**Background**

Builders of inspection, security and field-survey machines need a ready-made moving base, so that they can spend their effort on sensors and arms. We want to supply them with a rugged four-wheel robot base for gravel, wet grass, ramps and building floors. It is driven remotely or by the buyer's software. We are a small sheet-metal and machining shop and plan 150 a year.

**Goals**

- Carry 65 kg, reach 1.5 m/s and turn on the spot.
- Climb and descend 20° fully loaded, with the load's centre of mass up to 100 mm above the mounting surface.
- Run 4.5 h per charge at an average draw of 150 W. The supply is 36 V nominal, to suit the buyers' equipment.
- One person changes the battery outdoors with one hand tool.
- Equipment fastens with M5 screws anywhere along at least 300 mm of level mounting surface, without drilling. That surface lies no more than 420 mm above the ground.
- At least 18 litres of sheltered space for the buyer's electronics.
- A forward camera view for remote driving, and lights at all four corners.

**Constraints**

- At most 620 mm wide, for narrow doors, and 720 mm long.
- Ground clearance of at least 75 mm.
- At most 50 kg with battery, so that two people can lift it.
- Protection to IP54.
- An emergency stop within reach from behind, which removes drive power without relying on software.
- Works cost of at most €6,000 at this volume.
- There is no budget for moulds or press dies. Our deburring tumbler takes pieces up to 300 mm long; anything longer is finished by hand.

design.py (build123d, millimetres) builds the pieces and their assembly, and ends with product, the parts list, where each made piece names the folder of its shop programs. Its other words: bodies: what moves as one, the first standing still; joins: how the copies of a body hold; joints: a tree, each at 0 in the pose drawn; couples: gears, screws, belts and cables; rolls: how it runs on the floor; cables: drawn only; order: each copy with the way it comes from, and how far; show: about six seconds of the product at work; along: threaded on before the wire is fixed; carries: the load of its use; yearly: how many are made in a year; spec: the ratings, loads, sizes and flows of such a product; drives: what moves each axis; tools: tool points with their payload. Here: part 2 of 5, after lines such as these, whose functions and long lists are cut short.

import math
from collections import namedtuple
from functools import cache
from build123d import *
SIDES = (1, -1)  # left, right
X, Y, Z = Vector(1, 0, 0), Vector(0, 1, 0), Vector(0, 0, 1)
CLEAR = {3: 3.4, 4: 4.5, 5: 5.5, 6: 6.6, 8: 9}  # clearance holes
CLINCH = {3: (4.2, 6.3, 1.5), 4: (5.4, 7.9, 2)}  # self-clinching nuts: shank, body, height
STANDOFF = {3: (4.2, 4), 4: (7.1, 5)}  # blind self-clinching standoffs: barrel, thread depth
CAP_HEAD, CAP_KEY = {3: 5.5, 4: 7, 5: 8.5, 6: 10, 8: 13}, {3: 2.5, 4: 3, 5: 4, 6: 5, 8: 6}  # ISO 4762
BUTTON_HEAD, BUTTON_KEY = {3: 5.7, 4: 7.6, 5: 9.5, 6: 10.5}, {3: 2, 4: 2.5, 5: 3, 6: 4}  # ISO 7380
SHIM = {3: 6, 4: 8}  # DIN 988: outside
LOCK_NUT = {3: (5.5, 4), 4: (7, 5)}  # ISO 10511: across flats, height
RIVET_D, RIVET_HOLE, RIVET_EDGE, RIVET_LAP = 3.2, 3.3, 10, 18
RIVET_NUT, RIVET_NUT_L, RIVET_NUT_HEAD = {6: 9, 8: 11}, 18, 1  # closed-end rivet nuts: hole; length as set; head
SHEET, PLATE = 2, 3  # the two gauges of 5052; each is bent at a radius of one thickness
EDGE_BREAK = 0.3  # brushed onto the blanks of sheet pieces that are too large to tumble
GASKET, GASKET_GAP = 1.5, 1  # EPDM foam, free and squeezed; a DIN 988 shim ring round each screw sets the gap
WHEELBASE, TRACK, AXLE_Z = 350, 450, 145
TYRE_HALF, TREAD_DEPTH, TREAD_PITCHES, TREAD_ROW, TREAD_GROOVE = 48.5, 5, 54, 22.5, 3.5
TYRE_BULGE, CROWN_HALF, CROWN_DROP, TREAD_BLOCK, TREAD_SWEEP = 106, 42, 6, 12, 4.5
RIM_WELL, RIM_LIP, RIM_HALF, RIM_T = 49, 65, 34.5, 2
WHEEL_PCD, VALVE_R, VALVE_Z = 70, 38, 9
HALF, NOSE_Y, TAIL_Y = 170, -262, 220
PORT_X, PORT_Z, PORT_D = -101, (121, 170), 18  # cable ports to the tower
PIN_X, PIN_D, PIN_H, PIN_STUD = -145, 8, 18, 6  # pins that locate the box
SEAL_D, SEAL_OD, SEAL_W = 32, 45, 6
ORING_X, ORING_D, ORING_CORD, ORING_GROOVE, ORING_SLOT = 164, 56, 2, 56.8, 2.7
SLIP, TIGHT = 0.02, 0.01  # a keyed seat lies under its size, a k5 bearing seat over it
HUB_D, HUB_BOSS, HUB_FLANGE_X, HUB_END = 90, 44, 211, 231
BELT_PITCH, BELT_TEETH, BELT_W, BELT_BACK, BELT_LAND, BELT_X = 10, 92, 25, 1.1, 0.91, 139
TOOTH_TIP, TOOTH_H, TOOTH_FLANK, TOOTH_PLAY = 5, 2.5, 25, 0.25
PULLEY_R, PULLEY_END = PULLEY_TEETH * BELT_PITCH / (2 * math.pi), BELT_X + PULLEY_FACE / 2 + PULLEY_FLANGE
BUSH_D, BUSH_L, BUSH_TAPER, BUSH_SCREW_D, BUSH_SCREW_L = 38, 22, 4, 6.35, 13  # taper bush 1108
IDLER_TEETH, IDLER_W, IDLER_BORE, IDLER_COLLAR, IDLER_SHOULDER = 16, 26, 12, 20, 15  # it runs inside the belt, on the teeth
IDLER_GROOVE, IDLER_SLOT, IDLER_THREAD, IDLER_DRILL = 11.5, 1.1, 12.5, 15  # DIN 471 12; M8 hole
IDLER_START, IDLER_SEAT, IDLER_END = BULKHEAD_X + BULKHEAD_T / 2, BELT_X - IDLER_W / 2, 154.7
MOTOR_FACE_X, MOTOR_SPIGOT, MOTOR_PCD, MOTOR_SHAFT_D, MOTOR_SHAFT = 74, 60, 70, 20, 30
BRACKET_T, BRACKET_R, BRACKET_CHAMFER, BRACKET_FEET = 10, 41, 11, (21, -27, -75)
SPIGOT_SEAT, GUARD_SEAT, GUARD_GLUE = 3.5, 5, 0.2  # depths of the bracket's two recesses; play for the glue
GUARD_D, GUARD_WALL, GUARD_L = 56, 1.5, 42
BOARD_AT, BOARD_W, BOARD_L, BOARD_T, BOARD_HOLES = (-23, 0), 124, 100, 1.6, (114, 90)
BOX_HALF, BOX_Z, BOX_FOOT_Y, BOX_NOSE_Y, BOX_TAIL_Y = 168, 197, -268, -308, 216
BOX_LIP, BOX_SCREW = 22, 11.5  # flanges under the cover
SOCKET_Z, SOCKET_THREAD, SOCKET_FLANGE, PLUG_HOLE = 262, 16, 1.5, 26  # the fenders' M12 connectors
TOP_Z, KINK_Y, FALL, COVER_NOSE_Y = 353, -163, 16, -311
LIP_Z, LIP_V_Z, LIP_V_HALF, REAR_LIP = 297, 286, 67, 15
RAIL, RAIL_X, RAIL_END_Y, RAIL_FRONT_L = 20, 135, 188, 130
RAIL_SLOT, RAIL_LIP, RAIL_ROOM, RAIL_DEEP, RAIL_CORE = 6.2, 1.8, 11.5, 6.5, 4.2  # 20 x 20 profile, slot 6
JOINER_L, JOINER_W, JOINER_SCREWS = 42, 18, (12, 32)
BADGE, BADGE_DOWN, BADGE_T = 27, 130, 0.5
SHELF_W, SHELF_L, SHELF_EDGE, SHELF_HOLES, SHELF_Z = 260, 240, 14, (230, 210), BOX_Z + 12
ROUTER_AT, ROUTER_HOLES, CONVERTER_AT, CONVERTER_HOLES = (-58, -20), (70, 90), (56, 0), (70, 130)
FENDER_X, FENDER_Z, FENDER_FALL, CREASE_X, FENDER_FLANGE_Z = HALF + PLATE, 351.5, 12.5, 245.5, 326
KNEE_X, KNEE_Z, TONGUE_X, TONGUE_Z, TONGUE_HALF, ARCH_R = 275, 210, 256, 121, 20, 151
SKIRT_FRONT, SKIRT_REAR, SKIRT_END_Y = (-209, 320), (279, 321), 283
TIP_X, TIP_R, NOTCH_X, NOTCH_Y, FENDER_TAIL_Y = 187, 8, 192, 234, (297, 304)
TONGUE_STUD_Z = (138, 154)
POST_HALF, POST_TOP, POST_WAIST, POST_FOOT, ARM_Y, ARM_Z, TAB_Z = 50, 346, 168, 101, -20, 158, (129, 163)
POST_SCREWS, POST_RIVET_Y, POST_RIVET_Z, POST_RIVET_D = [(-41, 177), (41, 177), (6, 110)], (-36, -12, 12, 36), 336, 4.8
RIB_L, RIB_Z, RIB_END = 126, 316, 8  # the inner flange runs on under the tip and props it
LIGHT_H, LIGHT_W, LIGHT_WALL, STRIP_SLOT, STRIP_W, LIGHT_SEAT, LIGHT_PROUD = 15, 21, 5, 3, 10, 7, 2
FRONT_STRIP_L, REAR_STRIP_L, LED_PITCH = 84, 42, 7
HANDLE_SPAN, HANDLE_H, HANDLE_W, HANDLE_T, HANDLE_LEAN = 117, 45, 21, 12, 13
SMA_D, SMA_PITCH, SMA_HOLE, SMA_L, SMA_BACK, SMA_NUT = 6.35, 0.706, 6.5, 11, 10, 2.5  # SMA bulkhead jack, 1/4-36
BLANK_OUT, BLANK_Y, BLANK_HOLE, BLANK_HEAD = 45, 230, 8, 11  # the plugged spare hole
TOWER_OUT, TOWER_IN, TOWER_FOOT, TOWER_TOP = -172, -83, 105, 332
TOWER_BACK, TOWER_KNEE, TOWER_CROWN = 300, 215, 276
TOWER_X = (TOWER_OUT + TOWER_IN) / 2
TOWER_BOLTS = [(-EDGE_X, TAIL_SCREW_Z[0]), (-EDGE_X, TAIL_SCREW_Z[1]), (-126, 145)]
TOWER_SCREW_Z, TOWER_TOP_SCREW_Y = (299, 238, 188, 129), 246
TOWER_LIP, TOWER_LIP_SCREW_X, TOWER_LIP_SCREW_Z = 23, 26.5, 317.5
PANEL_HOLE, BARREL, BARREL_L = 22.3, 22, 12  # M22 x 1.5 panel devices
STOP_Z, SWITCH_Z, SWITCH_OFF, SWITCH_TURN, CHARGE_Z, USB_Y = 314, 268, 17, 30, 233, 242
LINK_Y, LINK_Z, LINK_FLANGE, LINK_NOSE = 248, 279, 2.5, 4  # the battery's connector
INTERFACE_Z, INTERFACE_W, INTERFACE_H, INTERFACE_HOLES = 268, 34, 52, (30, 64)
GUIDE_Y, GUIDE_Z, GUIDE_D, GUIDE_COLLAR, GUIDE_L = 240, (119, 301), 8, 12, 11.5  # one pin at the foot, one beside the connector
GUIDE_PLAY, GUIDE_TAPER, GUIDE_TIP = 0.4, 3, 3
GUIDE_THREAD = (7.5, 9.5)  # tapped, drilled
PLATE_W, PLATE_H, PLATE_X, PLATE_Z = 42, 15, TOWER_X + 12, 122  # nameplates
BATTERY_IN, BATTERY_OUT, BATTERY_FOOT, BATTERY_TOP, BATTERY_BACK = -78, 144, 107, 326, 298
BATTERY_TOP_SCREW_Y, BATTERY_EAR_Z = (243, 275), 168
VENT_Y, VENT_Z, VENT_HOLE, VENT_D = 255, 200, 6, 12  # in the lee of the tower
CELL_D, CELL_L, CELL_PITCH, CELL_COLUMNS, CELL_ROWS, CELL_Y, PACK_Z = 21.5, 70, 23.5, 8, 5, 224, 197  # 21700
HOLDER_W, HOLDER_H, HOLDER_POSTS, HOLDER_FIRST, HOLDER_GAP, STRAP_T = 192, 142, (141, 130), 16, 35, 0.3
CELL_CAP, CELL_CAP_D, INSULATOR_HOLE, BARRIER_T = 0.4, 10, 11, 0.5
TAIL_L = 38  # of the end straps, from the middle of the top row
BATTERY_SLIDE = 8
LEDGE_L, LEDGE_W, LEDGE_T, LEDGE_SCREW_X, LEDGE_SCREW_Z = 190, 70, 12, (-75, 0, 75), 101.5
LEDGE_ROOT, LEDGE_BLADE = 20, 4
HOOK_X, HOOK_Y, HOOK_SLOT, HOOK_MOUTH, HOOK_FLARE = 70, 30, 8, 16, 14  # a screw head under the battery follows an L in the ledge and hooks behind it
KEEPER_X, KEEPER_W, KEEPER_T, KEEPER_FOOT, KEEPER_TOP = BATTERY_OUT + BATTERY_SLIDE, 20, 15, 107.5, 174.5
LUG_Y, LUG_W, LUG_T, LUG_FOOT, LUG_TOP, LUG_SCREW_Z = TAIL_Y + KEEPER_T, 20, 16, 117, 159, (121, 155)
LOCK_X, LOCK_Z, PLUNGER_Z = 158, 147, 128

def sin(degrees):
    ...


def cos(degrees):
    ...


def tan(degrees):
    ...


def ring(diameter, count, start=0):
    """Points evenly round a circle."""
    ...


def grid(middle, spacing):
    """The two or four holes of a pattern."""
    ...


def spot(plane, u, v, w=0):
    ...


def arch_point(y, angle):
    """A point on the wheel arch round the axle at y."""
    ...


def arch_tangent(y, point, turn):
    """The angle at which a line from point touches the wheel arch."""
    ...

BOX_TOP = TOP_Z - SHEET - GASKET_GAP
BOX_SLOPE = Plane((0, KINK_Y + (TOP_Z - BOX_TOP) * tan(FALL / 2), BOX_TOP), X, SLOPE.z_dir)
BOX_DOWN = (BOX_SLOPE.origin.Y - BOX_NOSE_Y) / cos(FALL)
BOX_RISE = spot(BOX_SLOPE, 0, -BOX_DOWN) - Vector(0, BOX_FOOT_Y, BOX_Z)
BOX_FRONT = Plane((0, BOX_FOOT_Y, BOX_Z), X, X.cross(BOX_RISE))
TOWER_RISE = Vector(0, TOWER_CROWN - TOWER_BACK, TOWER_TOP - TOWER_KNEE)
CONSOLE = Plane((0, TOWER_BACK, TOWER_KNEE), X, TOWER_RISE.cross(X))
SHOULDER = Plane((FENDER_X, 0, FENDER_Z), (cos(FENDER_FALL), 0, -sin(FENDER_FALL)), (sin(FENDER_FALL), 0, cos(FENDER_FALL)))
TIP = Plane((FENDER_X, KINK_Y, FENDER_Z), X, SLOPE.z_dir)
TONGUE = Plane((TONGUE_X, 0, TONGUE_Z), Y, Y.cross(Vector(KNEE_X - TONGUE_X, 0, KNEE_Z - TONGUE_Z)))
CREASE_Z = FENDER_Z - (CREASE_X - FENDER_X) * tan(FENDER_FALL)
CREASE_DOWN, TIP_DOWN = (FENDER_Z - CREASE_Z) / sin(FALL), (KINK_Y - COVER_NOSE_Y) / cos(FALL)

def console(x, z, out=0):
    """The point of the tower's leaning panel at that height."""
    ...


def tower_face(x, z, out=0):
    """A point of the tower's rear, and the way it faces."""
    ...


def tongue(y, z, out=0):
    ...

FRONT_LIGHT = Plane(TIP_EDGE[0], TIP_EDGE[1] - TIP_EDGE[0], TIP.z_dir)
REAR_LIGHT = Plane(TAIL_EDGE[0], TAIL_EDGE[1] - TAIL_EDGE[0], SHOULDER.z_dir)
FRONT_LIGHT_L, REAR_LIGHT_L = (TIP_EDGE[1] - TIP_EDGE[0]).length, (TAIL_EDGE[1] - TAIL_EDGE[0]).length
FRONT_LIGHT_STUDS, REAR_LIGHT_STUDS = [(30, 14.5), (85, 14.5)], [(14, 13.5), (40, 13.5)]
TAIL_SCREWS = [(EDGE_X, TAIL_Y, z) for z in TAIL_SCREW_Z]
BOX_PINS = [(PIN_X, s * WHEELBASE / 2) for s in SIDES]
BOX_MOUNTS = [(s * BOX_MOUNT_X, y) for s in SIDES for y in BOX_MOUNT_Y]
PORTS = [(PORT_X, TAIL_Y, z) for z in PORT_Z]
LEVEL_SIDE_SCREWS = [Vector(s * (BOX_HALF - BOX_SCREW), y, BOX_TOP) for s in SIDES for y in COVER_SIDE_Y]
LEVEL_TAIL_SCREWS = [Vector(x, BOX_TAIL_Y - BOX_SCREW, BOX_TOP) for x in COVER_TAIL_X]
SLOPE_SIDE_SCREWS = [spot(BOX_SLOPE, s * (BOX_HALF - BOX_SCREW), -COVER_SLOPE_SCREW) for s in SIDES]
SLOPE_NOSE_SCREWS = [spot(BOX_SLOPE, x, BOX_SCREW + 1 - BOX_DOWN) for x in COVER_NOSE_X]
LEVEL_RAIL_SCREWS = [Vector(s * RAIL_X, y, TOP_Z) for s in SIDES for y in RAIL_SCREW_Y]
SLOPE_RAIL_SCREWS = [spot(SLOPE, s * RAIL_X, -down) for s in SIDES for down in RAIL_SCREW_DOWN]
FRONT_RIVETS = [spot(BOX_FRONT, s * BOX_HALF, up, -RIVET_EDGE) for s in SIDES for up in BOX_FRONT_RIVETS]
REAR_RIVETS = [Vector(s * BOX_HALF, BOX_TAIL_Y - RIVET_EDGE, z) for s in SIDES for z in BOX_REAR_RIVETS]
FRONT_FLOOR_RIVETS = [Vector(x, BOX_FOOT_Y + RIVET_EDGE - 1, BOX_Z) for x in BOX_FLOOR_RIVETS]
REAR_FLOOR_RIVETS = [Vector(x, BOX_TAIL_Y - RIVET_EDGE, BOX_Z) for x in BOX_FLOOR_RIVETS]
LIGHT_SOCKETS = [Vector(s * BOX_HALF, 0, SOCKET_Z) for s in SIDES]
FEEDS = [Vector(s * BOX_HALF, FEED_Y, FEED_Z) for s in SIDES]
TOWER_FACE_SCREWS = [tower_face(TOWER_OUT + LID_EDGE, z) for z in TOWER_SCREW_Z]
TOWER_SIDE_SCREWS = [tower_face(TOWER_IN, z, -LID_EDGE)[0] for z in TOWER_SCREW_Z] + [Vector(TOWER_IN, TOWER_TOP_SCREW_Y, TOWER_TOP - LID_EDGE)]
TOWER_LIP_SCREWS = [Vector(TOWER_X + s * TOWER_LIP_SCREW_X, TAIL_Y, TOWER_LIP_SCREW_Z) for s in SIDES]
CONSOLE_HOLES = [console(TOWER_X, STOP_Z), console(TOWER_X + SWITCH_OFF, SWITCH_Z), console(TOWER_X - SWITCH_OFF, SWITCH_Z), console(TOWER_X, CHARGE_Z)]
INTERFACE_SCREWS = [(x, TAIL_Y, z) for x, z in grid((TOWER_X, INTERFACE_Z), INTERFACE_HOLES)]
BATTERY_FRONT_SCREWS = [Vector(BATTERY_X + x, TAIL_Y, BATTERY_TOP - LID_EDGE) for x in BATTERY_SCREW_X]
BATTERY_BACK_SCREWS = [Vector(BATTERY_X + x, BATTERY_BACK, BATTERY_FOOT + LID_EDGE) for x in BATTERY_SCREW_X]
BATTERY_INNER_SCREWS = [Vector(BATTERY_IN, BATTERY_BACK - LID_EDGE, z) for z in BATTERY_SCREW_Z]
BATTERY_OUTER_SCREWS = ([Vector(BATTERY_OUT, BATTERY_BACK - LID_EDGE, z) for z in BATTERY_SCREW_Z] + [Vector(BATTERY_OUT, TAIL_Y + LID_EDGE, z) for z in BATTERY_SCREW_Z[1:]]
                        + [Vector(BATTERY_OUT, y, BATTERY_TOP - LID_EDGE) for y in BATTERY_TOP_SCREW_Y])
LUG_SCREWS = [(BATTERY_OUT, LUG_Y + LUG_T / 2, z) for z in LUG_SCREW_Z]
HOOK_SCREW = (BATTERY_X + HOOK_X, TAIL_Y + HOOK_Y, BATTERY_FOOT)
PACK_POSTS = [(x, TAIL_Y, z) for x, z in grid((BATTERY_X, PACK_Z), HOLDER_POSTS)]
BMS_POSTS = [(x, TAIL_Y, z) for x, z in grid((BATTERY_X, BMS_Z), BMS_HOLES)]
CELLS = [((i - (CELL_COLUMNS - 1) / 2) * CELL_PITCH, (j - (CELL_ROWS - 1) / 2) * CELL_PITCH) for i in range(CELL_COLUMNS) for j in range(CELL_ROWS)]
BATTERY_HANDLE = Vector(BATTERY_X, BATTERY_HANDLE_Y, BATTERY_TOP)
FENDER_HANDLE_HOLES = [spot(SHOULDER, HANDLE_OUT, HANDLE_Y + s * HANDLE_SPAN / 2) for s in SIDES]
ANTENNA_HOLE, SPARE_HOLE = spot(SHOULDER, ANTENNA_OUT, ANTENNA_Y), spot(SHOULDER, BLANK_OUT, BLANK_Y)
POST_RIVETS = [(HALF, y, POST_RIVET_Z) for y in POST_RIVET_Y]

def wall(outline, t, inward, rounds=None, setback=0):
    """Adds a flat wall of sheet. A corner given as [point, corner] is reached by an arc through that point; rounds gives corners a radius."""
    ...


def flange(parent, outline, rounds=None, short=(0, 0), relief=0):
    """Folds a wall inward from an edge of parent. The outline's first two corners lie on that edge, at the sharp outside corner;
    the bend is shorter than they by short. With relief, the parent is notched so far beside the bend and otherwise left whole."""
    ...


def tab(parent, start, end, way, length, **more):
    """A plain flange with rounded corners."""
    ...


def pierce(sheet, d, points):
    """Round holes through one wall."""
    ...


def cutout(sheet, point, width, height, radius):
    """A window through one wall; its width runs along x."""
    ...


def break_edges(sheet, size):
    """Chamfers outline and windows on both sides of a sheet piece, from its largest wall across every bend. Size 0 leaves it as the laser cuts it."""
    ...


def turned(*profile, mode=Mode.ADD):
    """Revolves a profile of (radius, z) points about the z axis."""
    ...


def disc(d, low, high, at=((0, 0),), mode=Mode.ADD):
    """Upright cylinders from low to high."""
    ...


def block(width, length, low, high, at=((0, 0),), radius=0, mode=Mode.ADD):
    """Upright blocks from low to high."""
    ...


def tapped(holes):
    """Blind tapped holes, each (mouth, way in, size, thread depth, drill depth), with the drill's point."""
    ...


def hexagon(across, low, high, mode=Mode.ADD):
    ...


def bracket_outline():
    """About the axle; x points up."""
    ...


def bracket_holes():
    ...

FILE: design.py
def make_motor_bracket():
    with BuildPart() as bracket:
        extrude(bracket_outline(), amount=BRACKET_T, dir=Z)
        disc(GUARD_D - 2 * GUARD_WALL, 0, BRACKET_T, mode=Mode.SUBTRACT)
        disc(MOTOR_SPIGOT, 0, SPIGOT_SEAT, mode=Mode.SUBTRACT)
        disc(GUARD_D + GUARD_GLUE, BRACKET_T - GUARD_SEAT, BRACKET_T, mode=Mode.SUBTRACT)
        chamfer(bracket.edges().filter_by(GeomType.CIRCLE).filter_by(lambda e: abs(e.radius - MOTOR_SPIGOT / 2) < 0.01).sort_by(Axis.Z)[0], 0.5)
        chamfer(bracket.edges().filter_by(GeomType.CIRCLE).filter_by(lambda e: abs(e.radius - (GUARD_D + GUARD_GLUE) / 2) < 0.01).sort_by(Axis.Z)[-1], 0.5)
        disc(CLEAR[6], 0, BRACKET_T, ring(MOTOR_PCD, 4, 45), Mode.SUBTRACT)
        tapped(bracket_holes())
    return bracket.part


def idler_pin_profile():
    """From the tip to the foot, as (radius, z)."""
    r, clip = (IDLER_BORE - SLIP) / 2, IDLER_SEAT + IDLER_W
    return [(r - 0.4, IDLER_END), (r, IDLER_END - 0.4), (r, clip + IDLER_SLOT), (IDLER_GROOVE / 2, clip + IDLER_SLOT), (IDLER_GROOVE / 2, clip), (r, clip), (r, IDLER_SEAT),
            (IDLER_SHOULDER / 2, IDLER_SEAT), (IDLER_SHOULDER / 2, IDLER_SEAT - 2), (IDLER_COLLAR / 2, IDLER_SEAT - 4.5), (IDLER_COLLAR / 2, IDLER_START)]


def make_idler_pin():
    """Clamped in the bulkhead's slot."""
    with BuildPart() as pin:
        turned((0, IDLER_END), *idler_pin_profile(), (0, IDLER_START))
        tapped([((0, 0, IDLER_START), Z, 8, IDLER_THREAD, IDLER_DRILL)])
    return pin.part


# ---------------------------------------------------------------- electronics box

def make_box_body(edge_break=EDGE_BREAK):
    nose, kink = spot(BOX_SLOPE, 0, -BOX_DOWN), BOX_SLOPE.origin
    with BuildPart() as body:
        floor = wall([(-BOX_HALF, BOX_FOOT_Y, BOX_Z), (BOX_HALF, BOX_FOOT_Y, BOX_Z), (BOX_HALF, BOX_TAIL_Y, BOX_Z), (-BOX_HALF, BOX_TAIL_Y, BOX_Z)], SHEET, Z)
        for s in SIDES:
            x, mine = s * BOX_HALF, lambda points: [p for p in points if p.X * s > 0]
            side = flange(floor, [(x, BOX_FOOT_Y, BOX_Z), (x, BOX_TAIL_Y, BOX_Z), (x, BOX_TAIL_Y, BOX_TOP), kink + X * x, nose + X * x])
            level = tab(side, kink + X * x + Y * 2, (x, BOX_TAIL_Y - 5, BOX_TOP), -X * s, BOX_LIP)
            slope = tab(side, spot(BOX_SLOPE, x, -2), spot(BOX_SLOPE, x, 5 - BOX_DOWN), -X * s, BOX_LIP)
            pierce(level, CLINCH[4][0], mine(LEVEL_SIDE_SCREWS))
            pierce(slope, CLINCH[4][0], mine(SLOPE_SIDE_SCREWS))
            pierce(side, RIVET_HOLE, mine(FRONT_RIVETS + REAR_RIVETS))
            pierce(side, SOCKET_THREAD + 0.2, mine(LIGHT_SOCKETS))
            pierce(side, SMA_HOLE, mine(FEEDS))
        pierce(floor, RIVET_HOLE, FRONT_FLOOR_RIVETS + REAR_FLOOR_RIVETS)
        pierce(floor, CLEAR[6], [(*p, BOX_Z) for p in BOX_MOUNTS])
        pierce(floor, STANDOFF[4][0], [(*p, BOX_Z) for p in grid((0, 0), SHELF_HOLES)])
        pierce(floor, PIN_D + 0.5, [(*p, BOX_Z) for p in BOX_PINS])
        break_edges(body, edge_break)
    return body.part


def box_end(foot, top, way_in, lip_way, side_rivets, floor_rivets, nuts):
    """A wall across the box, with a flange on each edge."""
    half, up = BOX_HALF - SHEET, (top - foot).normalized()
    face = wall([foot - X * half, foot + X * half, top + X * half, top - X * half], SHEET, way_in)
    sole = tab(face, foot - X * (half - 6), foot + X * (half - 6), Y * math.copysign(1, way_in.Y), RIVET_LAP)
    lip = tab(face, top - X * (BOX_HALF - BOX_LIP - 1), top + X * (BOX_HALF - BOX_LIP - 1), lip_way, BOX_LIP)
    for s in SIDES:
        ear = tab(face, foot + X * s * half + up * 12, top + X * s * half - up * 8, way_in, RIVET_LAP)
        pierce(ear, RIVET_HOLE, [p for p in side_rivets if p.X * s > 0])
    pierce(sole, RIVET_HOLE, floor_rivets)
    pierce(lip, CLINCH[4][0], nuts)
    return face


def make_box_front(edge_break=EDGE_BREAK):
    with BuildPart() as front:
        box_end(BOX_FRONT.origin + BOX_RISE * (SHEET / BOX_RISE.Z), BOX_FRONT.origin + BOX_RISE, -BOX_FRONT.z_dir, BOX_SLOPE.y_dir, FRONT_RIVETS, FRONT_FLOOR_RIVETS, SLOPE_NOSE_SCREWS)
        break_edges(front, edge_break)
    return front.part


def make_box_rear(edge_break=EDGE_BREAK):
    with BuildPart() as rear:
        face = box_end(Vector(0, BOX_TAIL_Y, BOX_Z + SHEET), Vector(0, BOX_TAIL_Y, BOX_TOP), -Y, -Y, REAR_RIVETS, REAR_FLOOR_RIVETS, LEVEL_TAIL_SCREWS)
        cutout(face, (TOWER_X, BOX_TAIL_Y, INTERFACE_Z), INTERFACE_W + 2, INTERFACE_H + 2, 3)  # for the tower's sockets
        break_edges(rear, edge_break)
    return rear.part


def make_cover(edge_break=EDGE_BREAK):
    brow = TOP_Z - (KINK_Y - COVER_NOSE_Y) * tan(FALL)
    with BuildPart() as cover:
        across = lambda y, z: [(-HALF, y, z), (HALF, y, z)]
        level = wall(across(KINK_Y, TOP_Z) + across(TAIL_Y, TOP_Z)[::-1], SHEET, -Z)
        slope = flange(level, across(KINK_Y, TOP_Z) + across(COVER_NOSE_Y, brow)[::-1])
        lip = [(HALF, LIP_Z), (LIP_V_HALF, LIP_Z), (0, LIP_V_Z), (-LIP_V_HALF, LIP_Z), (-HALF, LIP_Z)]
        flange(slope, across(COVER_NOSE_Y, brow) + [(x, COVER_NOSE_Y, z) for x, z in lip], {2: 3, 3: 60, 4: 60, 5: 60, 6: 3})
        tab(level, *across(TAIL_Y, TOP_Z), -Z, REAR_LIP)
        pierce(level, CLEAR[4], LEVEL_SIDE_SCREWS + LEVEL_TAIL_SCREWS)
        pierce(slope, CLEAR[4], SLOPE_SIDE_SCREWS + SLOPE_NOSE_SCREWS)
        pierce(level, CLEAR[5], LEVEL_RAIL_SCREWS)
        pierce(slope, CLEAR[5], SLOPE_RAIL_SCREWS)
        break_edges(cover, edge_break)
    return cover.part


def cover_gasket(plane, length, screws):
    """A U of foam that is open at the cover's bend; length is negative down the slope."""
    inner = length - math.copysign(BOX_LIP - 4, length)
    with BuildPart() as gasket:
        block(2 * BOX_HALF - 6, abs(length), 0, GASKET, [(0, length / 2)])
        block(2 * (BOX_HALF - BOX_LIP), abs(inner), 0, GASKET, [(0, inner / 2)], mode=Mode.SUBTRACT)
        disc(SHIM[4] + 0.2, 0, GASKET, [tuple(plane.to_local_coords(p))[:2] for p in screws], Mode.SUBTRACT)
    return gasket.part


def make_level_gasket():
    return cover_gasket(Plane(BOX_SLOPE.origin, X, Z), BOX_TAIL_Y - 4 - BOX_SLOPE.origin.Y, LEVEL_SIDE_SCREWS + LEVEL_TAIL_SCREWS)


def make_slope_gasket():
    return cover_gasket(BOX_SLOPE, 4.5 - BOX_DOWN, SLOPE_SIDE_SCREWS + SLOPE_NOSE_SCREWS)


def rail_section():
    """The outline of a 20 x 20 profile with four 6 mm slots."""
    face, floor, edge = RAIL / 2, RAIL / 2 - RAIL_DEEP, 0.8
    half = [(edge - face, face), (-RAIL_SLOT / 2, face), (-RAIL_SLOT / 2, face - RAIL_LIP), (-RAIL_ROOM / 2, face - RAIL_LIP), (-RAIL_ROOM / 2, RAIL_ROOM / 2 + 1.1), (1.1 - floor, floor)]
    side = half + [(-x, y) for x, y in half[::-1]]
    return [(round(x * cos(a) + y * sin(a), 2), round(y * cos(a) - x * sin(a), 2)) for a in (0, 90, 180, 270) for x, y in side]


def rail(length):
    """Along z from the mitre, with y up; length is that of the underside."""
    with BuildPart() as bar:
        with BuildSketch(Plane.XY.offset(-RAIL)):
            Polygon(*rail_section(), align=None)
            Circle(RAIL_CORE / 2, mode=Mode.SUBTRACT)
        extrude(amount=RAIL + length + RAIL / 2 * tan(FALL / 2), dir=Z)
        split(bisect_by=Plane((0, 0, 0), X, (0, sin(FALL / 2), cos(FALL / 2))))
    return bar.part


def make_level_rail():
    return rail(RAIL_END_Y - KINK_Y)


def make_slope_rail():
    return rail(RAIL_FRONT_L)


def joiner_holes():
    return [(s * k * cos(FALL / 2), -k * sin(FALL / 2)) for s in SIDES for k in JOINER_SCREWS]


def make_rail_joiner():
    with BuildPart() as joiner:
        with BuildSketch() as outline:
            rise, (dx, dy) = JOINER_W / 2 / cos(FALL / 2), (JOINER_W / 2 * sin(FALL / 2), JOINER_W / 2 * cos(FALL / 2))
            x, y = JOINER_L * cos(FALL / 2), -JOINER_L * sin(FALL / 2)
            Polygon((0, -rise), (x - dx, y - dy), (x + dx, y + dy), (0, rise), (-x - dx, y + dy), (dx - x, y - dy), align=None)
            fillet(outline.vertices(), 2)
        extrude(amount=PLATE)
        disc(CLEAR[5], 0, PLATE, joiner_holes(), Mode.SUBTRACT)
    return joiner.part


def make_shelf():
    """Carries router and power converter, and lifts out with them."""
    with BuildPart() as shelf:
        w, l = SHELF_W / 2, SHELF_L / 2
        tray = wall([(-w, -l, 0), (w, -l, 0), (w, l, 0), (-w, l, 0)], SHEET, Z)
        for s in SIDES:
            tab(tray, (s * w, -l, 0), (s * w, l, 0), Z, SHELF_EDGE)
        pierce(tray, CLEAR[4], [(*p, 0) for p in grid((0, 0), SHELF_HOLES) + grid(ROUTER_AT, ROUTER_HOLES) + grid(CONVERTER_AT, CONVERTER_HOLES)])
        for at, holes in ((ROUTER_AT, ROUTER_HOLES), (CONVERTER_AT, CONVERTER_HOLES)):
            cutout(tray, (*at, 0), holes[0] - 20, holes[1] - 10, 8)
    return shelf.part


def make_badge():
    with BuildPart() as badge:
        block(BADGE, BADGE, 0, BADGE_T, radius=1)
    return badge.part


def make_nameplate():
    with BuildPart() as plate:
        block(PLATE_W, PLATE_H, 0, BADGE_T, radius=1.5)
    return plate.part


# ---------------------------------------------------------------- fenders

@cache
def make_left_fender(edge_break=EDGE_BREAK):
    skirt_at = lambda y, z: (CREASE_X + (KNEE_X - CREASE_X) * (CREASE_Z - z) / (CREASE_Z - KNEE_Z), y, z)
    shoulder_at = lambda x, y: spot(SHOULDER, (x - FENDER_X) / cos(FENDER_FALL), y)
    axle_y, knee = WHEELBASE / 2, math.degrees(math.asin((KNEE_Z - AXLE_Z) / ARCH_R))
    front, rear = arch_tangent(-axle_y, SKIRT_FRONT, -1), arch_tangent(axle_y, SKIRT_REAR, 1)
    arch = lambda y, angle: skirt_at(*arch_point(y, angle))
    kink, corner = TIP.origin, spot(TIP, CREASE_X - FENDER_X, -CREASE_DOWN)
    with BuildPart() as fender:
        top = wall([kink, corner, shoulder_at(CREASE_X, FENDER_TAIL_Y[1]), shoulder_at(NOTCH_X, FENDER_TAIL_Y[0]), shoulder_at(NOTCH_X, NOTCH_Y), shoulder_at(FENDER_X, TAIL_Y)],
                   SHEET, -SHOULDER.z_dir, {3: 2, 4: 6})
        prop = spot(TIP, 0, -RIB_L, -SHEET - 0.3)
        inner = flange(top, [kink + Y * 2, shoulder_at(FENDER_X, TAIL_Y), (FENDER_X, TAIL_Y, FENDER_FLANGE_Z), (FENDER_X, KINK_Y + 80, FENDER_FLANGE_Z), (FENDER_X, KINK_Y, RIB_Z),
                             prop - Z * RIB_END, prop, kink + Y * 2 - Z * 7.5], {2: 3, 3: 20, 5: 3})
        skirt = flange(top, [corner + Y * 3, skirt_at(SKIRT_END_Y, CREASE_Z), skirt_at(*SKIRT_REAR), arch(axle_y, rear),
                             [arch(axle_y, (rear + 180 - knee) / 2), arch(axle_y, 180 - knee)], arch(-axle_y, knee),
                             [arch(-axle_y, (knee + front) / 2), arch(-axle_y, front)], skirt_at(*SKIRT_FRONT)], {2: 3, 7: 3}, short=(SHEET, SHEET))
        tip = flange(top, [kink, corner, spot(TIP, TIP_X - FENDER_X, -TIP_DOWN), spot(TIP, 0, -TIP_DOWN)], {2: TIP_R, 3: 2}, short=(7, 4))
        low = flange(skirt, [arch(axle_y, 180 - knee), arch(-axle_y, knee), tongue(-TONGUE_HALF, TONGUE_Z), tongue(TONGUE_HALF, TONGUE_Z)], {2: 2, 3: 2}, short=(SHEET / 2, SHEET / 2))
        pierce(top, CLEAR[6], FENDER_HANDLE_HOLES)
        pierce(top, SMA_HOLE, [ANTENNA_HOLE])
        pierce(top, BLANK_HOLE, [SPARE_HOLE])
        pierce(top, 3, [spot(REAR_LIGHT, *p) for p in REAR_LIGHT_STUDS])  # flush clinch studs
        pierce(tip, 3, [spot(FRONT_LIGHT, *p) for p in FRONT_LIGHT_STUDS])
        pierce(low, 4, [tongue(0, z) for z in TONGUE_STUD_Z])
        pierce(inner, POST_RIVET_D + 0.1, POST_RIVETS)
        break_edges(fender, edge_break)
    return fender.part


def make_right_fender(edge_break=EDGE_BREAK):
    with BuildPart() as fender:
        add(make_left_fender(edge_break).mirror(Plane.YZ))
    return fender.part

@cache
def make_left_post():
    """Stands on the hull between the wheels; its arm props the fender's tongue."""
    # The blade lies on the inner side of the fender's flange, where it needs no joggle
    tab_low, tab_high = (tongue(ARM_Y, z, -SHEET) for z in TAB_Z)
    with BuildPart() as post:
        outline = [(ARM_Y, POST_FOOT), (25, POST_FOOT), (25, POST_WAIST - 25), (POST_HALF, POST_WAIST), (POST_HALF, POST_TOP), (-POST_HALF, POST_TOP), (-POST_HALF, POST_WAIST), (ARM_Y, POST_WAIST)]
        blade = wall([(HALF, y, z) for y, z in outline], PLATE, X, {1: 4, 2: 6, 3: 6, 4: 4, 5: 4, 6: 4})
        arm = flange(blade, [(HALF, ARM_Y, ARM_Z), (HALF, ARM_Y, POST_FOOT), (HALF + 20, ARM_Y, POST_FOOT), tab_low - TONGUE.z_dir * 16, tab_low, tab_high, tab_high - TONGUE.z_dir * 16,
                             (HALF + 20, ARM_Y, ARM_Z)], relief=POST_WAIST - ARM_Z)
        foot = tab(arm, tab_low, tab_high, Y, 10 - ARM_Y)
        pierce(blade, CLEAR[5], [(HALF, y, z) for y, z in POST_SCREWS])
        pierce(blade, POST_RIVET_D + 0.1, POST_RIVETS)
        pierce(blade, PLUG_HOLE, [(HALF, 0, SOCKET_Z)])
        pierce(foot, CLEAR[4], [tongue(0, z) for z in TONGUE_STUD_Z])
    return post.part


def make_right_post():
    with BuildPart() as post:
        add(make_left_post().mirror(Plane.YZ))
    return post.part


def diffuser(outline, rounds, length, strip, studs):
    """Hangs from z = 0. The sheet above closes the slot for the LED strip."""
    with BuildPart() as light:
        with BuildSketch() as plan:
            Polygon(*outline, align=None)
            for k, radius in rounds.items():
                fillet(plan.vertices().sort_by_distance(outline[k])[0], radius)
        extrude(amount=LIGHT_H, dir=-Z)
        fillet(light.edges().group_by(Axis.Z)[0], 1.8)
        block(strip + 2, STRIP_SLOT, -STRIP_W - 1, 0, [(length / 2, LIGHT_WALL + STRIP_SLOT / 2)], mode=Mode.SUBTRACT)
        block(5, LIGHT_W, -8, 0, [(length / 2, LIGHT_WALL + 1 + LIGHT_W / 2)], mode=Mode.SUBTRACT)  # way for the lead
        disc(CLEAR[3], -LIGHT_H, 0, studs, Mode.SUBTRACT)
        disc(8.5, -LIGHT_H, -LIGHT_SEAT, studs, Mode.SUBTRACT)
    return light.part


@cache
def make_left_front_diffuser():
    local = lambda down: Vector(*tuple(FRONT_LIGHT.to_local_coords(spot(TIP, 0.5, -down)))[:2])
    nose, back = local(TIP_DOWN), local(TIP_DOWN - 1) - local(TIP_DOWN)
    heel = nose + back * ((LIGHT_W - nose.Y) / back.Y)
    outline = [(-LIGHT_PROUD * nose.X / nose.Y, -LIGHT_PROUD), (FRONT_LIGHT_L + 1, -LIGHT_PROUD), (FRONT_LIGHT_L - 3, LIGHT_W), (heel.X, heel.Y), (nose.X, nose.Y)]
    return diffuser(outline, {0: TIP_R, 1: 2.5, 2: 2.5, 3: 2.5, 4: 2.5}, FRONT_LIGHT_L, FRONT_STRIP_L, FRONT_LIGHT_STUDS)


def make_right_front_diffuser():
    with BuildPart() as light:
        add(make_left_front_diffuser().mirror(Plane.YZ))
    return light.part


@cache
def make_left_rear_diffuser():
    outline = [(0, 0), (REAR_LIGHT_L, 0), (REAR_LIGHT_L - 2.5, LIGHT_W - 1), (-2.5, LIGHT_W - 1)]
    return diffuser(outline, dict.fromkeys(range(4), 2.5), REAR_LIGHT_L, REAR_STRIP_L, REAR_LIGHT_STUDS)


def make_right_rear_diffuser():
    with BuildPart() as light:
        add(make_left_rear_diffuser().mirror(Plane.YZ))
    return light.part


# ---------------------------------------------------------------- control tower

def make_tower_body():
    """The front and both sides."""
    low, high = TOWER_FOOT + SHEET, TOWER_TOP - SHEET
    lean = math.degrees(math.atan2(-TOWER_RISE.Y, TOWER_RISE.Z))
    with BuildPart() as body:
        front = wall([(TOWER_OUT, TAIL_Y, low), (TOWER_IN, TAIL_Y, low), (TOWER_IN, TAIL_Y, high), (TOWER_OUT, TAIL_Y, high)], SHEET, Y)
        inner = flange(front, [(TOWER_IN, y, z) for y, z in [(TAIL_Y, TOWER_FOOT), (TAIL_Y, TOWER_TOP), (TOWER_CROWN, TOWER_TOP), (TOWER_BACK, TOWER_KNEE), (TOWER_BACK, TOWER_FOOT)]],
                       {2: 4, 4: 4}, short=(SHEET, SHEET))
        crown, knee = TOWER_CROWN - SHEET * tan(45 - lean / 2), TOWER_KNEE - SHEET * tan(lean / 2)
        outer = flange(front, [(TOWER_OUT, y, z) for y, z in [(TAIL_Y, low), (TAIL_Y, high), (crown, high), (TOWER_BACK - SHEET, knee), (TOWER_BACK - SHEET, low)]], {2: 3, 3: 6, 4: 3})
        for z, (screw, _) in zip(TOWER_SCREW_Z, TOWER_FACE_SCREWS):
            ear = tab(outer, tower_face(TOWER_OUT, z - 8, -SHEET)[0], tower_face(TOWER_OUT, z + 8, -SHEET)[0], X, RIVET_LAP - 1, relief=SHEET)
            pierce(ear, CLINCH[3][0], [screw])
        pierce(inner, CLEAR[3], TOWER_SIDE_SCREWS)
        pierce(inner, PANEL_HOLE, [(TOWER_IN, LINK_Y, LINK_Z)])
        pierce(inner, CLEAR[4], [(TOWER_IN, GUIDE_Y, z) for z in GUIDE_Z])
        pierce(front, CLEAR[4], [(x, TAIL_Y, z) for x, z in TOWER_BOLTS] + TOWER_LIP_SCREWS)
        pierce(front, CLEAR[3], INTERFACE_SCREWS)
        pierce(front, PORT_D, PORTS)
        cutout(front, (TOWER_X, TAIL_Y, INTERFACE_Z), INTERFACE_W + 1, INTERFACE_H + 1, 2)
    return body.part


def make_tower_panel():
    """Top, leaning switch panel, rear and bottom in one strip."""
    edge = TOWER_IN - SHEET
    with BuildPart() as panel:
        across = lambda y, z: [(TOWER_OUT, y, z), (edge, y, z)]
        face = wall(across(TOWER_BACK, TOWER_KNEE) + across(TOWER_CROWN, TOWER_TOP)[::-1], SHEET, -CONSOLE.z_dir)
        top = flange(face, across(TOWER_CROWN, TOWER_TOP) + across(TAIL_Y + SHEET, TOWER_TOP)[::-1])
        lip = tab(top, (TOWER_OUT + 2 * SHEET + 1, TAIL_Y + SHEET, TOWER_TOP), (edge - 2 * SHEET - 1, TAIL_Y + SHEET, TOWER_TOP), -Z, TOWER_LIP)
        pierce(lip, CLINCH[4][0], TOWER_LIP_SCREWS)
        rear = flange(face, across(TOWER_BACK, TOWER_KNEE) + across(TOWER_BACK, TOWER_FOOT)[::-1])
        flange(rear, across(TOWER_BACK, TOWER_FOOT) + across(TAIL_Y, TOWER_FOOT)[::-1])
        ears = [tab(face, console(edge, TOWER_KNEE + 6), console(edge, TOWER_TOP - 22), -CONSOLE.z_dir, RIVET_LAP - 2, relief=SHEET),
                tab(rear, (edge, TOWER_BACK, TOWER_FOOT + 8), (edge, TOWER_BACK, TOWER_KNEE - 6), -Y, RIVET_LAP - 2, relief=SHEET),
                tab(top, (edge, TOWER_TOP_SCREW_Y - 14, TOWER_TOP), (edge, TOWER_TOP_SCREW_Y + 12, TOWER_TOP), -Z, RIVET_LAP - 2, relief=SHEET)]
        for ear, screws in zip(ears, (TOWER_SIDE_SCREWS[:2], TOWER_SIDE_SCREWS[2:4], TOWER_SIDE_SCREWS[4:])):
            pierce(ear, CLINCH[3][0], screws)
        pierce(face, CLEAR[3], [p for p, _ in TOWER_FACE_SCREWS[:2]])
        pierce(rear, CLEAR[3], [p for p, _ in TOWER_FACE_SCREWS[2:]])
        pierce(face, PANEL_HOLE, CONSOLE_HOLES)
        pierce(top, PANEL_HOLE, [(TOWER_X, USB_Y, TOWER_TOP)])
    return panel.part


def guide_pin_profile():
    gap, r = BATTERY_IN - RIVET_NUT_HEAD - TOWER_IN, (GUIDE_D - GUIDE_PLAY) / 2
    return [(GUIDE_TIP / 2, GUIDE_L), (r, GUIDE_L - GUIDE_TAPER), (r, gap), (GUIDE_COLLAR / 2, gap), (GUIDE_COLLAR / 2, 0)]


def make_guide_pin():
    """Stands on the tower; the battery slides onto it as far as the collar. It is at full size in its socket before the plug enters."""
    with BuildPart() as pin:
        turned((0, GUIDE_L), *guide_pin_profile(), (0, 0))
        tapped([((0, 0, 0), Z, 4, *GUIDE_THREAD)])
    return pin.part


# ---------------------------------------------------------------- battery

def make_battery_case():
    """Front, sides and bottom."""
    with BuildPart() as case:
        front = wall([(BATTERY_IN, TAIL_Y, BATTERY_FOOT), (BATTERY_OUT, TAIL_Y, BATTERY_FOOT), (BATTERY_OUT, TAIL_Y, BATTERY_TOP), (BATTERY_IN, TAIL_Y, BATTERY_TOP)], SHEET, Y)
        outer, inner = [flange(front, [(x, TAIL_Y, BATTERY_FOOT), (x, TAIL_Y, BATTERY_TOP), (x, BATTERY_BACK, BATTERY_TOP), (x, BATTERY_BACK, BATTERY_FOOT)], {2: 4, 3: 3}, short=(2 * SHEET + 1, 0))
                        for x in (BATTERY_OUT, BATTERY_IN)]
        x0, x1, back = BATTERY_IN + SHEET + 0.5, BATTERY_OUT - SHEET - 0.5, BATTERY_BACK - SHEET
        bottom = flange(front, [(x0, TAIL_Y, BATTERY_FOOT), (x1, TAIL_Y, BATTERY_FOOT), (x1, back, BATTERY_FOOT), (x0, back, BATTERY_FOOT)], short=(3, 3))
        lip = tab(bottom, (x0 + 3, back, BATTERY_FOOT), (x1 - 3, back, BATTERY_FOOT), Z, RIVET_LAP - 1)
        pierce(lip, CLINCH[3][0], BATTERY_BACK_SCREWS)
        pierce(front, CLEAR[3], BATTERY_FRONT_SCREWS)
        pierce(front, STANDOFF[4][0], PACK_POSTS)
        pierce(front, STANDOFF[3][0], BMS_POSTS)
        pierce(bottom, CLINCH[4][0], [HOOK_SCREW])
        pierce(outer, CLEAR[3], BATTERY_OUTER_SCREWS)
        pierce(outer, CLEAR[4], LUG_SCREWS)
        pierce(inner, CLEAR[3], BATTERY_INNER_SCREWS)
        pierce(inner, VENT_HOLE, [(BATTERY_IN, VENT_Y, VENT_Z)])
        pierce(inner, PANEL_HOLE, [(BATTERY_IN, LINK_Y, LINK_Z)])
        pierce(inner, RIVET_NUT[GUIDE_D], [(BATTERY_IN, GUIDE_Y, z) for z in GUIDE_Z])
    return case.part


def make_battery_cover():
    """Rear and top."""
    x0, x1, front = BATTERY_IN + SHEET, BATTERY_OUT - SHEET, TAIL_Y + SHEET
    with BuildPart() as cover:
        rear = wall([(x0, BATTERY_BACK, BATTERY_FOOT), (x1, BATTERY_BACK, BATTERY_FOOT), (x1, BATTERY_BACK, BATTERY_TOP), (x0, BATTERY_BACK, BATTERY_TOP)], SHEET, -Y)
        top = flange(rear, [(x0 + 0.3, BATTERY_BACK, BATTERY_TOP), (x1 - 0.3, BATTERY_BACK, BATTERY_TOP), (x1 - 0.3, front, BATTERY_TOP), (x0 + 0.3, front, BATTERY_TOP)], short=(4.5, 4.5))
        lip = tab(top, (x0 + 3, front, BATTERY_TOP), (x1 - 3, front, BATTERY_TOP), -Z, RIVET_LAP - 1)
        low, high, narrow, wide = BATTERY_FOOT + 3, BATTERY_TOP - 5, BATTERY_BACK - RIVET_LAP + 1, front + SHEET + 1
        inner = tab(rear, (x0, BATTERY_BACK, low), (x0, BATTERY_BACK, high), -Y, RIVET_LAP - 1)
        outer = flange(rear, [(x1, y, z) for y, z in [(BATTERY_BACK, low), (BATTERY_BACK, high), (wide, high), (wide, BATTERY_EAR_Z), (narrow, BATTERY_EAR_Z), (narrow, low)]], {2: 3, 3: 3, 4: 3, 5: 3})
        pierce(inner, CLINCH[3][0], BATTERY_INNER_SCREWS)
        pierce(outer, CLINCH[3][0], BATTERY_OUTER_SCREWS)
        pierce(lip, CLINCH[3][0], BATTERY_FRONT_SCREWS)
        pierce(rear, CLEAR[3], BATTERY_BACK_SCREWS)
        pierce(top, CLEAR[6], [BATTERY_HANDLE + X * s * HANDLE_SPAN / 2 for s in SIDES])
    return cover.part


def make_cell_holder():
    with BuildPart() as holder:
        block(HOLDER_W, HOLDER_H, 0, PLATE, radius=6)
        disc(CELL_D + 0.3, 0, PLATE, CELLS, Mode.SUBTRACT)
        disc(CLEAR[4], 0, PLATE, grid((0, 0), HOLDER_POSTS), Mode.SUBTRACT)
    return holder.part


def strap(columns, rows, tail=0):
    """Copper over so many cells; a lead is soldered to the tail."""
    with BuildPart() as strip:
        block(columns * CELL_PITCH - 9, rows * CELL_PITCH - 9, 0, STRAP_T, radius=3)
        if tail:
            block(16, tail, 0, STRAP_T, [(0, -tail / 2)], 3)
        if rows > 1:
            disc(10, 0, STRAP_T, [((k - (columns - 2) / 2) * CELL_PITCH, 0) for k in range(columns - 1)], Mode.SUBTRACT)
    return strip.part


def make_series_strap():
    return strap(CELL_COLUMNS // 2, 2)


def make_bridge_strap():
    return strap(CELL_COLUMNS, 1)


def make_end_strap():
    return strap(CELL_COLUMNS // 2, 1, TAIL_L)


def make_cell_insulator():
    """Fish paper on the plus ends of a group, between the cans' shoulders and the strap."""
    group = CELL_COLUMNS // 2
    with BuildPart() as paper:
        block(group * CELL_PITCH - 1, CELL_PITCH - 1, 0, CELL_CAP, radius=6)
        disc(INSULATOR_HOLE, 0, CELL_CAP, [((k - (group - 1) / 2) * CELL_PITCH, 0) for k in range(group)], Mode.SUBTRACT)
    return paper.part


def pack_sheet(thick):
    """Covers one face of the cell block, with the straps' tails."""
    over = TAIL_L - CELL_PITCH / 2 + 2
    with BuildPart() as cover:
        block(CELL_COLUMNS * CELL_PITCH, CELL_ROWS * CELL_PITCH + over, 0, thick, [(0, -over / 2)], 6)
        disc(STANDOFF[4][0] + 2, 0, thick, [p for p in grid((0, 0), HOLDER_POSTS) if p[1] < 0], Mode.SUBTRACT)
    return cover.part


def make_cell_barrier():
    """The hard insulation between the straps and the case."""
    return pack_sheet(BARRIER_T)


def make_cell_pad():
    """Squeezed by a fifth between barrier and case, it holds the cells endwise."""
    return pack_sheet(GASKET)


def ledge_holes():
    return [((x, 0, LEDGE_SCREW_Z - BATTERY_FOOT), Y, 5, 11, 14) for x in LEDGE_SCREW_X]


def hook_slot():
    """The way of the screw head under the battery: in from the rear edge, then towards the tower."""
    x, r, flare, out = HOOK_X + BATTERY_SLIDE, HOOK_SLOT / 2, LEDGE_W - HOOK_FLARE, LEDGE_W + HOOK_SLOT
    corners = [(HOOK_X - r - 1, HOOK_Y - r), (x + r, HOOK_Y - r), (x + r, flare), (x + HOOK_MOUTH / 2, LEDGE_W), (x + HOOK_MOUTH / 2, out),
               (x - HOOK_MOUTH / 2, out), (x - HOOK_MOUTH / 2, LEDGE_W), (x - r, flare), (x - r, HOOK_Y + r), (HOOK_X - r - 1, HOOK_Y + r)]
    with BuildSketch() as slot:
        Polygon(*corners, align=None)
        fillet([v for v in slot.vertices() if v.Y < flare - 1 or v.Y > LEDGE_W + 1], r - 0.5)
    return slot.sketch


def make_ledge():
    """The battery stands on z = 0, with its centre of mass 32 inside the rear edge."""
    with BuildPart() as ledge:
        block(LEDGE_L, LEDGE_W, -LEDGE_BLADE, 0, [(0, LEDGE_W / 2)])
        block(LEDGE_L, LEDGE_ROOT, -LEDGE_T, 0, [(0, LEDGE_ROOT / 2)])
        extrude(hook_slot(), amount=LEDGE_BLADE, dir=-Z, mode=Mode.SUBTRACT)
        tapped(ledge_holes())
    return ledge.part


def make_keeper():
    """On the hull's tail: takes the lock screw and the safety pin, and ends the battery's slide before the tyre."""
    with BuildPart() as keeper:
        with BuildSketch(Plane.XZ.offset(-TAIL_Y)):
            with Locations((KEEPER_X + KEEPER_W / 2, (KEEPER_FOOT + KEEPER_TOP) / 2)):
                Rectangle(KEEPER_W, KEEPER_TOP - KEEPER_FOOT)
            with Locations(*[(x, z) for x, _, z in TAIL_SCREWS], (LOCK_X, PLUNGER_Z)):
                Circle(CLEAR[4] / 2, mode=Mode.SUBTRACT)
            with Locations((LOCK_X, LOCK_Z)):
                Circle(3, mode=Mode.SUBTRACT)  # M6
        extrude(amount=-KEEPER_T)
    return keeper.part


def lug_holes():
    return [(mouth, X, 4, 7.5, 9.5) for mouth in LUG_SCREWS]


def make_lock_lug():
    """On the battery's side, behind the keeper: carries the lock screw and the safety pin."""
    with BuildPart() as lug:
        with BuildSketch(Plane.XZ.offset(-LUG_Y)):
            with Locations((BATTERY_OUT + LUG_W / 2, (LUG_FOOT + LUG_TOP) / 2)):
                Rectangle(LUG_W, LUG_TOP - LUG_FOOT)
            with Locations((LOCK_X, LOCK_Z)):
                Circle(CLEAR[6] / 2, mode=Mode.SUBTRACT)
            with Locations((LOCK_X, PLUNGER_Z)):
                Circle(4, mode=Mode.SUBTRACT)  # M8 x 1
        extrude(amount=-LUG_T)
        tapped(lug_holes())
    return lug.part


def make_safety_board():
    """Stop circuit, contactor driver with precharge and weld check, battery monitor and the 12 V and 5 V supplies."""
    with BuildPart() as board:
        block(BOARD_W, BOARD_L, 0, BOARD_T)
        disc(3.2, 0, BOARD_T, grid((0, 0), BOARD_HOLES), Mode.SUBTRACT)
    return board.part


# ---------------------------------------------------------------- bought fasteners and seals

def shank(d, length):
    return [(0, -length), (0.39 * d, -length), (d / 2, 0.12 * d - length), (d / 2, 0)]


@cache
def make_cap_screw(d, length):
    head = CAP_HEAD[d] / 2
    with BuildPart() as screw:
        turned(*shank(d, length), (head, 0), (head, 0.9 * d), (head - 0.1 * d, d), (0, d))
        hexagon(CAP_KEY[d], 0.45 * d, d, Mode.SUBTRACT)
    return screw.part


@cache
def make_button_screw(d, length):
    head, high = BUTTON_HEAD[d] / 2, 0.55 * d
    with BuildPart() as screw:
        with BuildSketch(Plane.XZ):
            with BuildLine():
                Polyline((0.42 * d, high), (0, high), *shank(d, length), (head, 0), (head, 0.15 * high))
                RadiusArc((head, 0.15 * high), (0.42 * d, high), -1.1 * d)
            make_face()
        revolve(axis=Axis.Z)
        hexagon(BUTTON_KEY[d], 0.4 * high, high, Mode.SUBTRACT)
    return screw.part


@cache
def make_set_screw(d, length):
    with BuildPart() as screw:
        turned(*shank(d, length), (0, 0))
        hexagon(d / 2, -2.3, 0, Mode.SUBTRACT)
    return screw.part


@cache
def make_stud(d, length):
    with BuildPart() as stud:
        turned(*[(r, -z) for r, z in shank(d, length)], (0, 0))
    return stud.part


@cache
def make_sleeve(outside, bore, length):
    """A spacer, shim, washer or bearing ring."""
    with BuildPart() as sleeve:
        disc(outside, 0, length)
        disc(bore, 0, length, mode=Mode.SUBTRACT)
    return sleeve.part


@cache
def make_standoff(d, length):
    """Its hexagon head is pressed flush into the metal round a plain hole, and is left out."""
    barrel, deep = STANDOFF[d]
    with BuildPart() as standoff:
        disc(barrel, 0, length)
        disc(d, length - deep, length, mode=Mode.SUBTRACT)
    return standoff.part


@cache
def make_clinch_nut(d):
    neck, body, high = CLINCH[d]
    with BuildPart() as nut:
        turned((d / 2, -0.9), (neck / 2, -0.9), (neck / 2, 0), (body / 2, 0), (body / 2, high), (d / 2, high))
    return nut.part


@cache
def make_lock_nut(d):
    across, high = LOCK_NUT[d]
    with BuildPart() as nut:
        hexagon(across, 0, 0.8 * d)
        disc(0.94 * across, 0.8 * d, high)
        disc(d, 0, high, mode=Mode.SUBTRACT)
    return nut.part


@cache
def make_panel_nut(d):
    with BuildPart() as nut:
        hexagon(d + 4, 0, 4)
        disc(d, 0, 4, mode=Mode.SUBTRACT)
    return nut.part


@cache
def make_rivet(d, grip):
    """Drawn as set, with the mandrel broken off in the head."""
    r = d / 2
    with BuildPart() as rivet:
        turned((0, 0.4), (0.6 * r, 0.4), (0.6 * r, 1.3), (1.4 * r, 1.05), (2.1 * r, 0.45), (2.1 * r, 0), (r, 0), (r, -grip), (1.4 * r, -grip), (1.4 * r, -grip - 1.3), (r, -grip - d), (0, -grip - d))
    return rivet.part


@cache
def make_rivet_nut(d):
    """The bulge that setting throws up behind the sheet is left out."""
    neck, r, floor = d / 2 + 0.2, RIVET_NUT[d] / 2, 2 - RIVET_NUT_L
    with BuildPart() as nut:
        turned((neck, RIVET_NUT_HEAD), (r + 1, RIVET_NUT_HEAD), (r + 1, 0), (r, 0), (r, -RIVET_NUT_L), (0, -RIVET_NUT_L), (0, floor), (d / 2, floor), (d / 2, -d), (neck, -d))
    return nut.part


@cache
def make_slot_nut():
    """For slot 6; z = 0 bears under the rail's lips, and the slot runs along y."""
    half = [(2.9, 0.8), (2.9, 0), (5.5, 0), (5.5, -1.3), (3.4, -3.4)]
    with BuildPart() as nut:
        with BuildSketch(Plane.XZ):
            Polygon(*half, *[(-x, z) for x, z in half[::-1]], align=None)
        extrude(amount=5, both=True)
        disc(5, -4, 1, mode=Mode.SUBTRACT)
    return nut.part


@cache
def make_key(key, length):
    with BuildPart() as bar:
        with BuildSketch():
            SlotOverall(length, key[0])
        extrude(amount=key[1])
    return bar.part


@cache
def make_circlip(groove, thick, wide, lug):
    """On a shaft; in a bore, wide and lug are negative."""
    r, ear = groove / 2, abs(lug)
    with BuildPart() as clip:
        with BuildSketch():
            Circle(max(r, r + lug))
            Circle(min(r, r + lug), mode=Mode.SUBTRACT)
            with BuildSketch(mode=Mode.PRIVATE) as waist:
                Circle(max(r + wide, r + lug) + (lug > 0))
                Circle(min(r + wide, r + lug) - (lug < 0), mode=Mode.SUBTRACT)
                with Locations((0, -r)):
                    Rectangle(3 * ear, 2 * r, mode=Mode.SUBTRACT)
            add(waist.sketch, mode=Mode.SUBTRACT)
            with Locations((0, -r)):
                Rectangle(ear, 2 * r, mode=Mode.SUBTRACT)
            with Locations(*[(s * ear, -math.sqrt((r + lug / 2) ** 2 - ear ** 2)) for s in SIDES]):
                Circle(ear / 4.5, mode=Mode.SUBTRACT)
        extrude(amount=thick)
    return clip.part


@cache
def make_shaft_seal():
    """The air side lies on z = 0. The rubber case is 0.2 over the bore; the sprung lip is drawn as it lies on the shaft."""
    lip, case = SEAL_D / 2, SEAL_OD / 2 + 0.1
    with BuildPart() as seal:
        turned((case - 0.5, 0), (case, 0.7), (case, SEAL_W - 0.7), (case - 0.5, SEAL_W), (case - 1.8, SEAL_W), (case - 1.8, 2), (lip + 2.2, 2), (lip + 2.4, SEAL_W - 0.4), (lip + 1.6, SEAL_W - 0.4), (lip, SEAL_W - 1.8), (lip + 1.5, 2), (lip + 1.5, 0))
    return seal.part


@cache
def make_o_ring():
    with BuildPart() as o_ring:
        Torus((ORING_D + ORING_CORD) / 2, ORING_CORD / 2)
    return o_ring.part


@cache
def make_grommet(hole, panel):
    bore, r = hole / 2 - 2, hole / 2
    with BuildPart() as grommet:
        turned((bore, 2), (r + 1.4, 2), (r + 2, 1.2), (r + 2, 0), (r, 0), (r, -panel), (r + 0.8, -panel), (r + 0.8, -panel - 0.5), (r - 1, -panel - 3), (bore, -panel - 3))
    return grommet.part


# ---------------------------------------------------------------- bought wheels and drive parts

def tread_block(outline):
    """One block, from its plan as (round the tyre, across it); its top follows the crown."""
    edge = AXLE_Z - CROWN_DROP
    half = [(AXLE_Z, 0), (AXLE_Z - 1.5, TREAD_ROW), (edge, CROWN_HALF), (edge - 15, TYRE_HALF - 1.5), (edge - 18, CROWN_HALF + 1), (edge - 10, CROWN_HALF - 4)]
    with BuildPart(mode=Mode.PRIVATE) as lug:
        with BuildSketch(Plane.XZ):
            Polygon(*half, *[(r, -z) for r, z in half[:0:-1]], align=None)
        extrude(amount=TREAD_BLOCK * 2, both=True)
        with BuildSketch(Plane.YZ):
            Polygon(*outline, align=None)
        extrude(amount=AXLE_Z + 1, dir=X, mode=Mode.INTERSECT)
    return lug.part


@cache
def make_tyre():
    """Two rows of chevrons, and two of shoulder blocks that end in a point on the sidewall; the two halves point opposite ways and are half a pitch apart."""
    bead, seat_z, floor, edge = RIM_WELL + RIM_T, RIM_HALF - RIM_T, AXLE_Z - TREAD_DEPTH, AXLE_Z - CROWN_DROP - TREAD_DEPTH - 2
    half, near, far = TREAD_BLOCK / 2, TREAD_GROOVE / 2, TREAD_ROW - TREAD_GROOVE / 2
    chevron = [(-half, near), (-half - TREAD_SWEEP, TREAD_ROW / 2), (-half, far), (half, far), (half - TREAD_SWEEP, TREAD_ROW / 2), (half, near)]
    start, peak = TREAD_ROW + near, TREAD_ROW + near + 8
    shoulder = [(-half, start), (-half - 3, peak), (-half - 2, CROWN_HALF - 2), (-2, TYRE_HALF - 1), (-1, TYRE_HALF - 1), (half - 2, CROWN_HALF - 2), (half - 3, peak), (half, start)]
    with BuildPart() as tyre:
        with BuildSketch(Plane.XZ):
            with BuildLine():
                for s in SIDES:
                    Polyline((RIM_LIP, s * seat_z), (bead, s * seat_z), (bead, s * (seat_z - 7)), (RIM_LIP + 2, s * (seat_z - 6)))
                    ThreePointArc((RIM_LIP, s * seat_z), (TYRE_BULGE, s * TYRE_HALF), (edge, s * (CROWN_HALF - 1)))
                    ThreePointArc((RIM_LIP + 2, s * (seat_z - 6)), (TYRE_BULGE, s * (TYRE_HALF - 4)), (edge - 9, s * (CROWN_HALF - 2)))
                Polyline((edge, 1 - CROWN_HALF), (floor - 0.5, -TREAD_ROW), (floor - 0.5, TREAD_ROW), (edge, CROWN_HALF - 1))
                Line((edge - 9, 2 - CROWN_HALF), (edge - 9, CROWN_HALF - 2))
            make_face()
        revolve(axis=Axis.Z)
        blocks = []
        for outline, s, late in [(chevron, 1, 0), (shoulder, 1, 0), (chevron, -1, 0.5), (shoulder, -1, 0.5)]:
            lug = tread_block([(s * u, s * v) for u, v in outline]).solid()
            blocks += [lug.rotate(Axis.Z, (k + late + 0.12) * 360 / TREAD_PITCHES) for k in range(TREAD_PITCHES)]
        add(blocks)
    return tyre.part


@cache
def make_rim():
    """Two pressed halves, back to back."""
    half = [((HUB_BOSS + 0.1) / 2, RIM_T), (RIM_WELL, RIM_T), (RIM_WELL, RIM_HALF), (RIM_LIP - 4, RIM_HALF), (RIM_LIP - 1, RIM_HALF + 2), (RIM_LIP, RIM_HALF + 1), (RIM_LIP, RIM_HALF - RIM_T), (RIM_WELL + RIM_T, RIM_HALF - RIM_T)]
    with BuildPart() as rim:
        with BuildSketch(Plane.XZ) as section:
            Polygon(*half, *[(r, -z) for r, z in half[::-1]], align=None)
            fillet([v for v in section.vertices() if abs(v.X - RIM_WELL) < 0.01], 4)
        revolve(axis=Axis.Z)
        disc(CLEAR[8], -RIM_T, RIM_T, ring(WHEEL_PCD, 4, 45), Mode.SUBTRACT)
        with Locations(Plane.YZ.offset(RIM_WELL) * Pos(0, VALVE_Z)):
            Cylinder(3, 4 * RIM_T, mode=Mode.SUBTRACT)
    return rim.part


@cache
def make_valve():
    with BuildPart() as valve:
        with BuildLine(Plane.XZ):
            FilletPolyline((RIM_WELL + RIM_T, VALVE_Z), (VALVE_R, VALVE_Z), (VALVE_R, VALVE_Z + 12), radius=5)
        with BuildSketch(Plane.YZ.offset(RIM_WELL + RIM_T)):
            with Locations((0, VALVE_Z)):
                Circle(3)
        sweep()
        disc(8, VALVE_Z + 12, VALVE_Z + 21, [(VALVE_R, 0)])
    return valve.part


def toothed(teeth, width):
    """The rim of an AT10 pulley, with a groove on +x."""
    tip, half = teeth * BELT_PITCH / (2 * math.pi) - BELT_LAND, TOOTH_TIP / 2 + TOOTH_PLAY
    root, mouth = tip - TOOTH_H - 0.1, half + (TOOTH_H + 1) * tan(TOOTH_FLANK)
    with BuildSketch(Plane.XY.offset(BELT_X - width / 2)) as rim:
        Circle(tip)
        with PolarLocations(0, teeth):
            Polygon((root, -half), (root + TOOTH_H + 1, -mouth), (root + TOOTH_H + 1, mouth), (root, half), align=None, mode=Mode.SUBTRACT)
    extrude(rim.sketch, amount=width)


def bush_cone(mode=Mode.ADD):
    """The taper bush's outside, with its two draw screws; the large end faces inboard."""
    start = PULLEY_END - BUSH_L
    turned((0, start), (BUSH_D / 2, start), (BUSH_D / 2 - BUSH_L * tan(BUSH_TAPER), PULLEY_END), (0, PULLEY_END), mode=mode)
    disc(BUSH_SCREW_D, start, start + BUSH_SCREW_L, ring(BUSH_D - 1, 2, 90), mode)
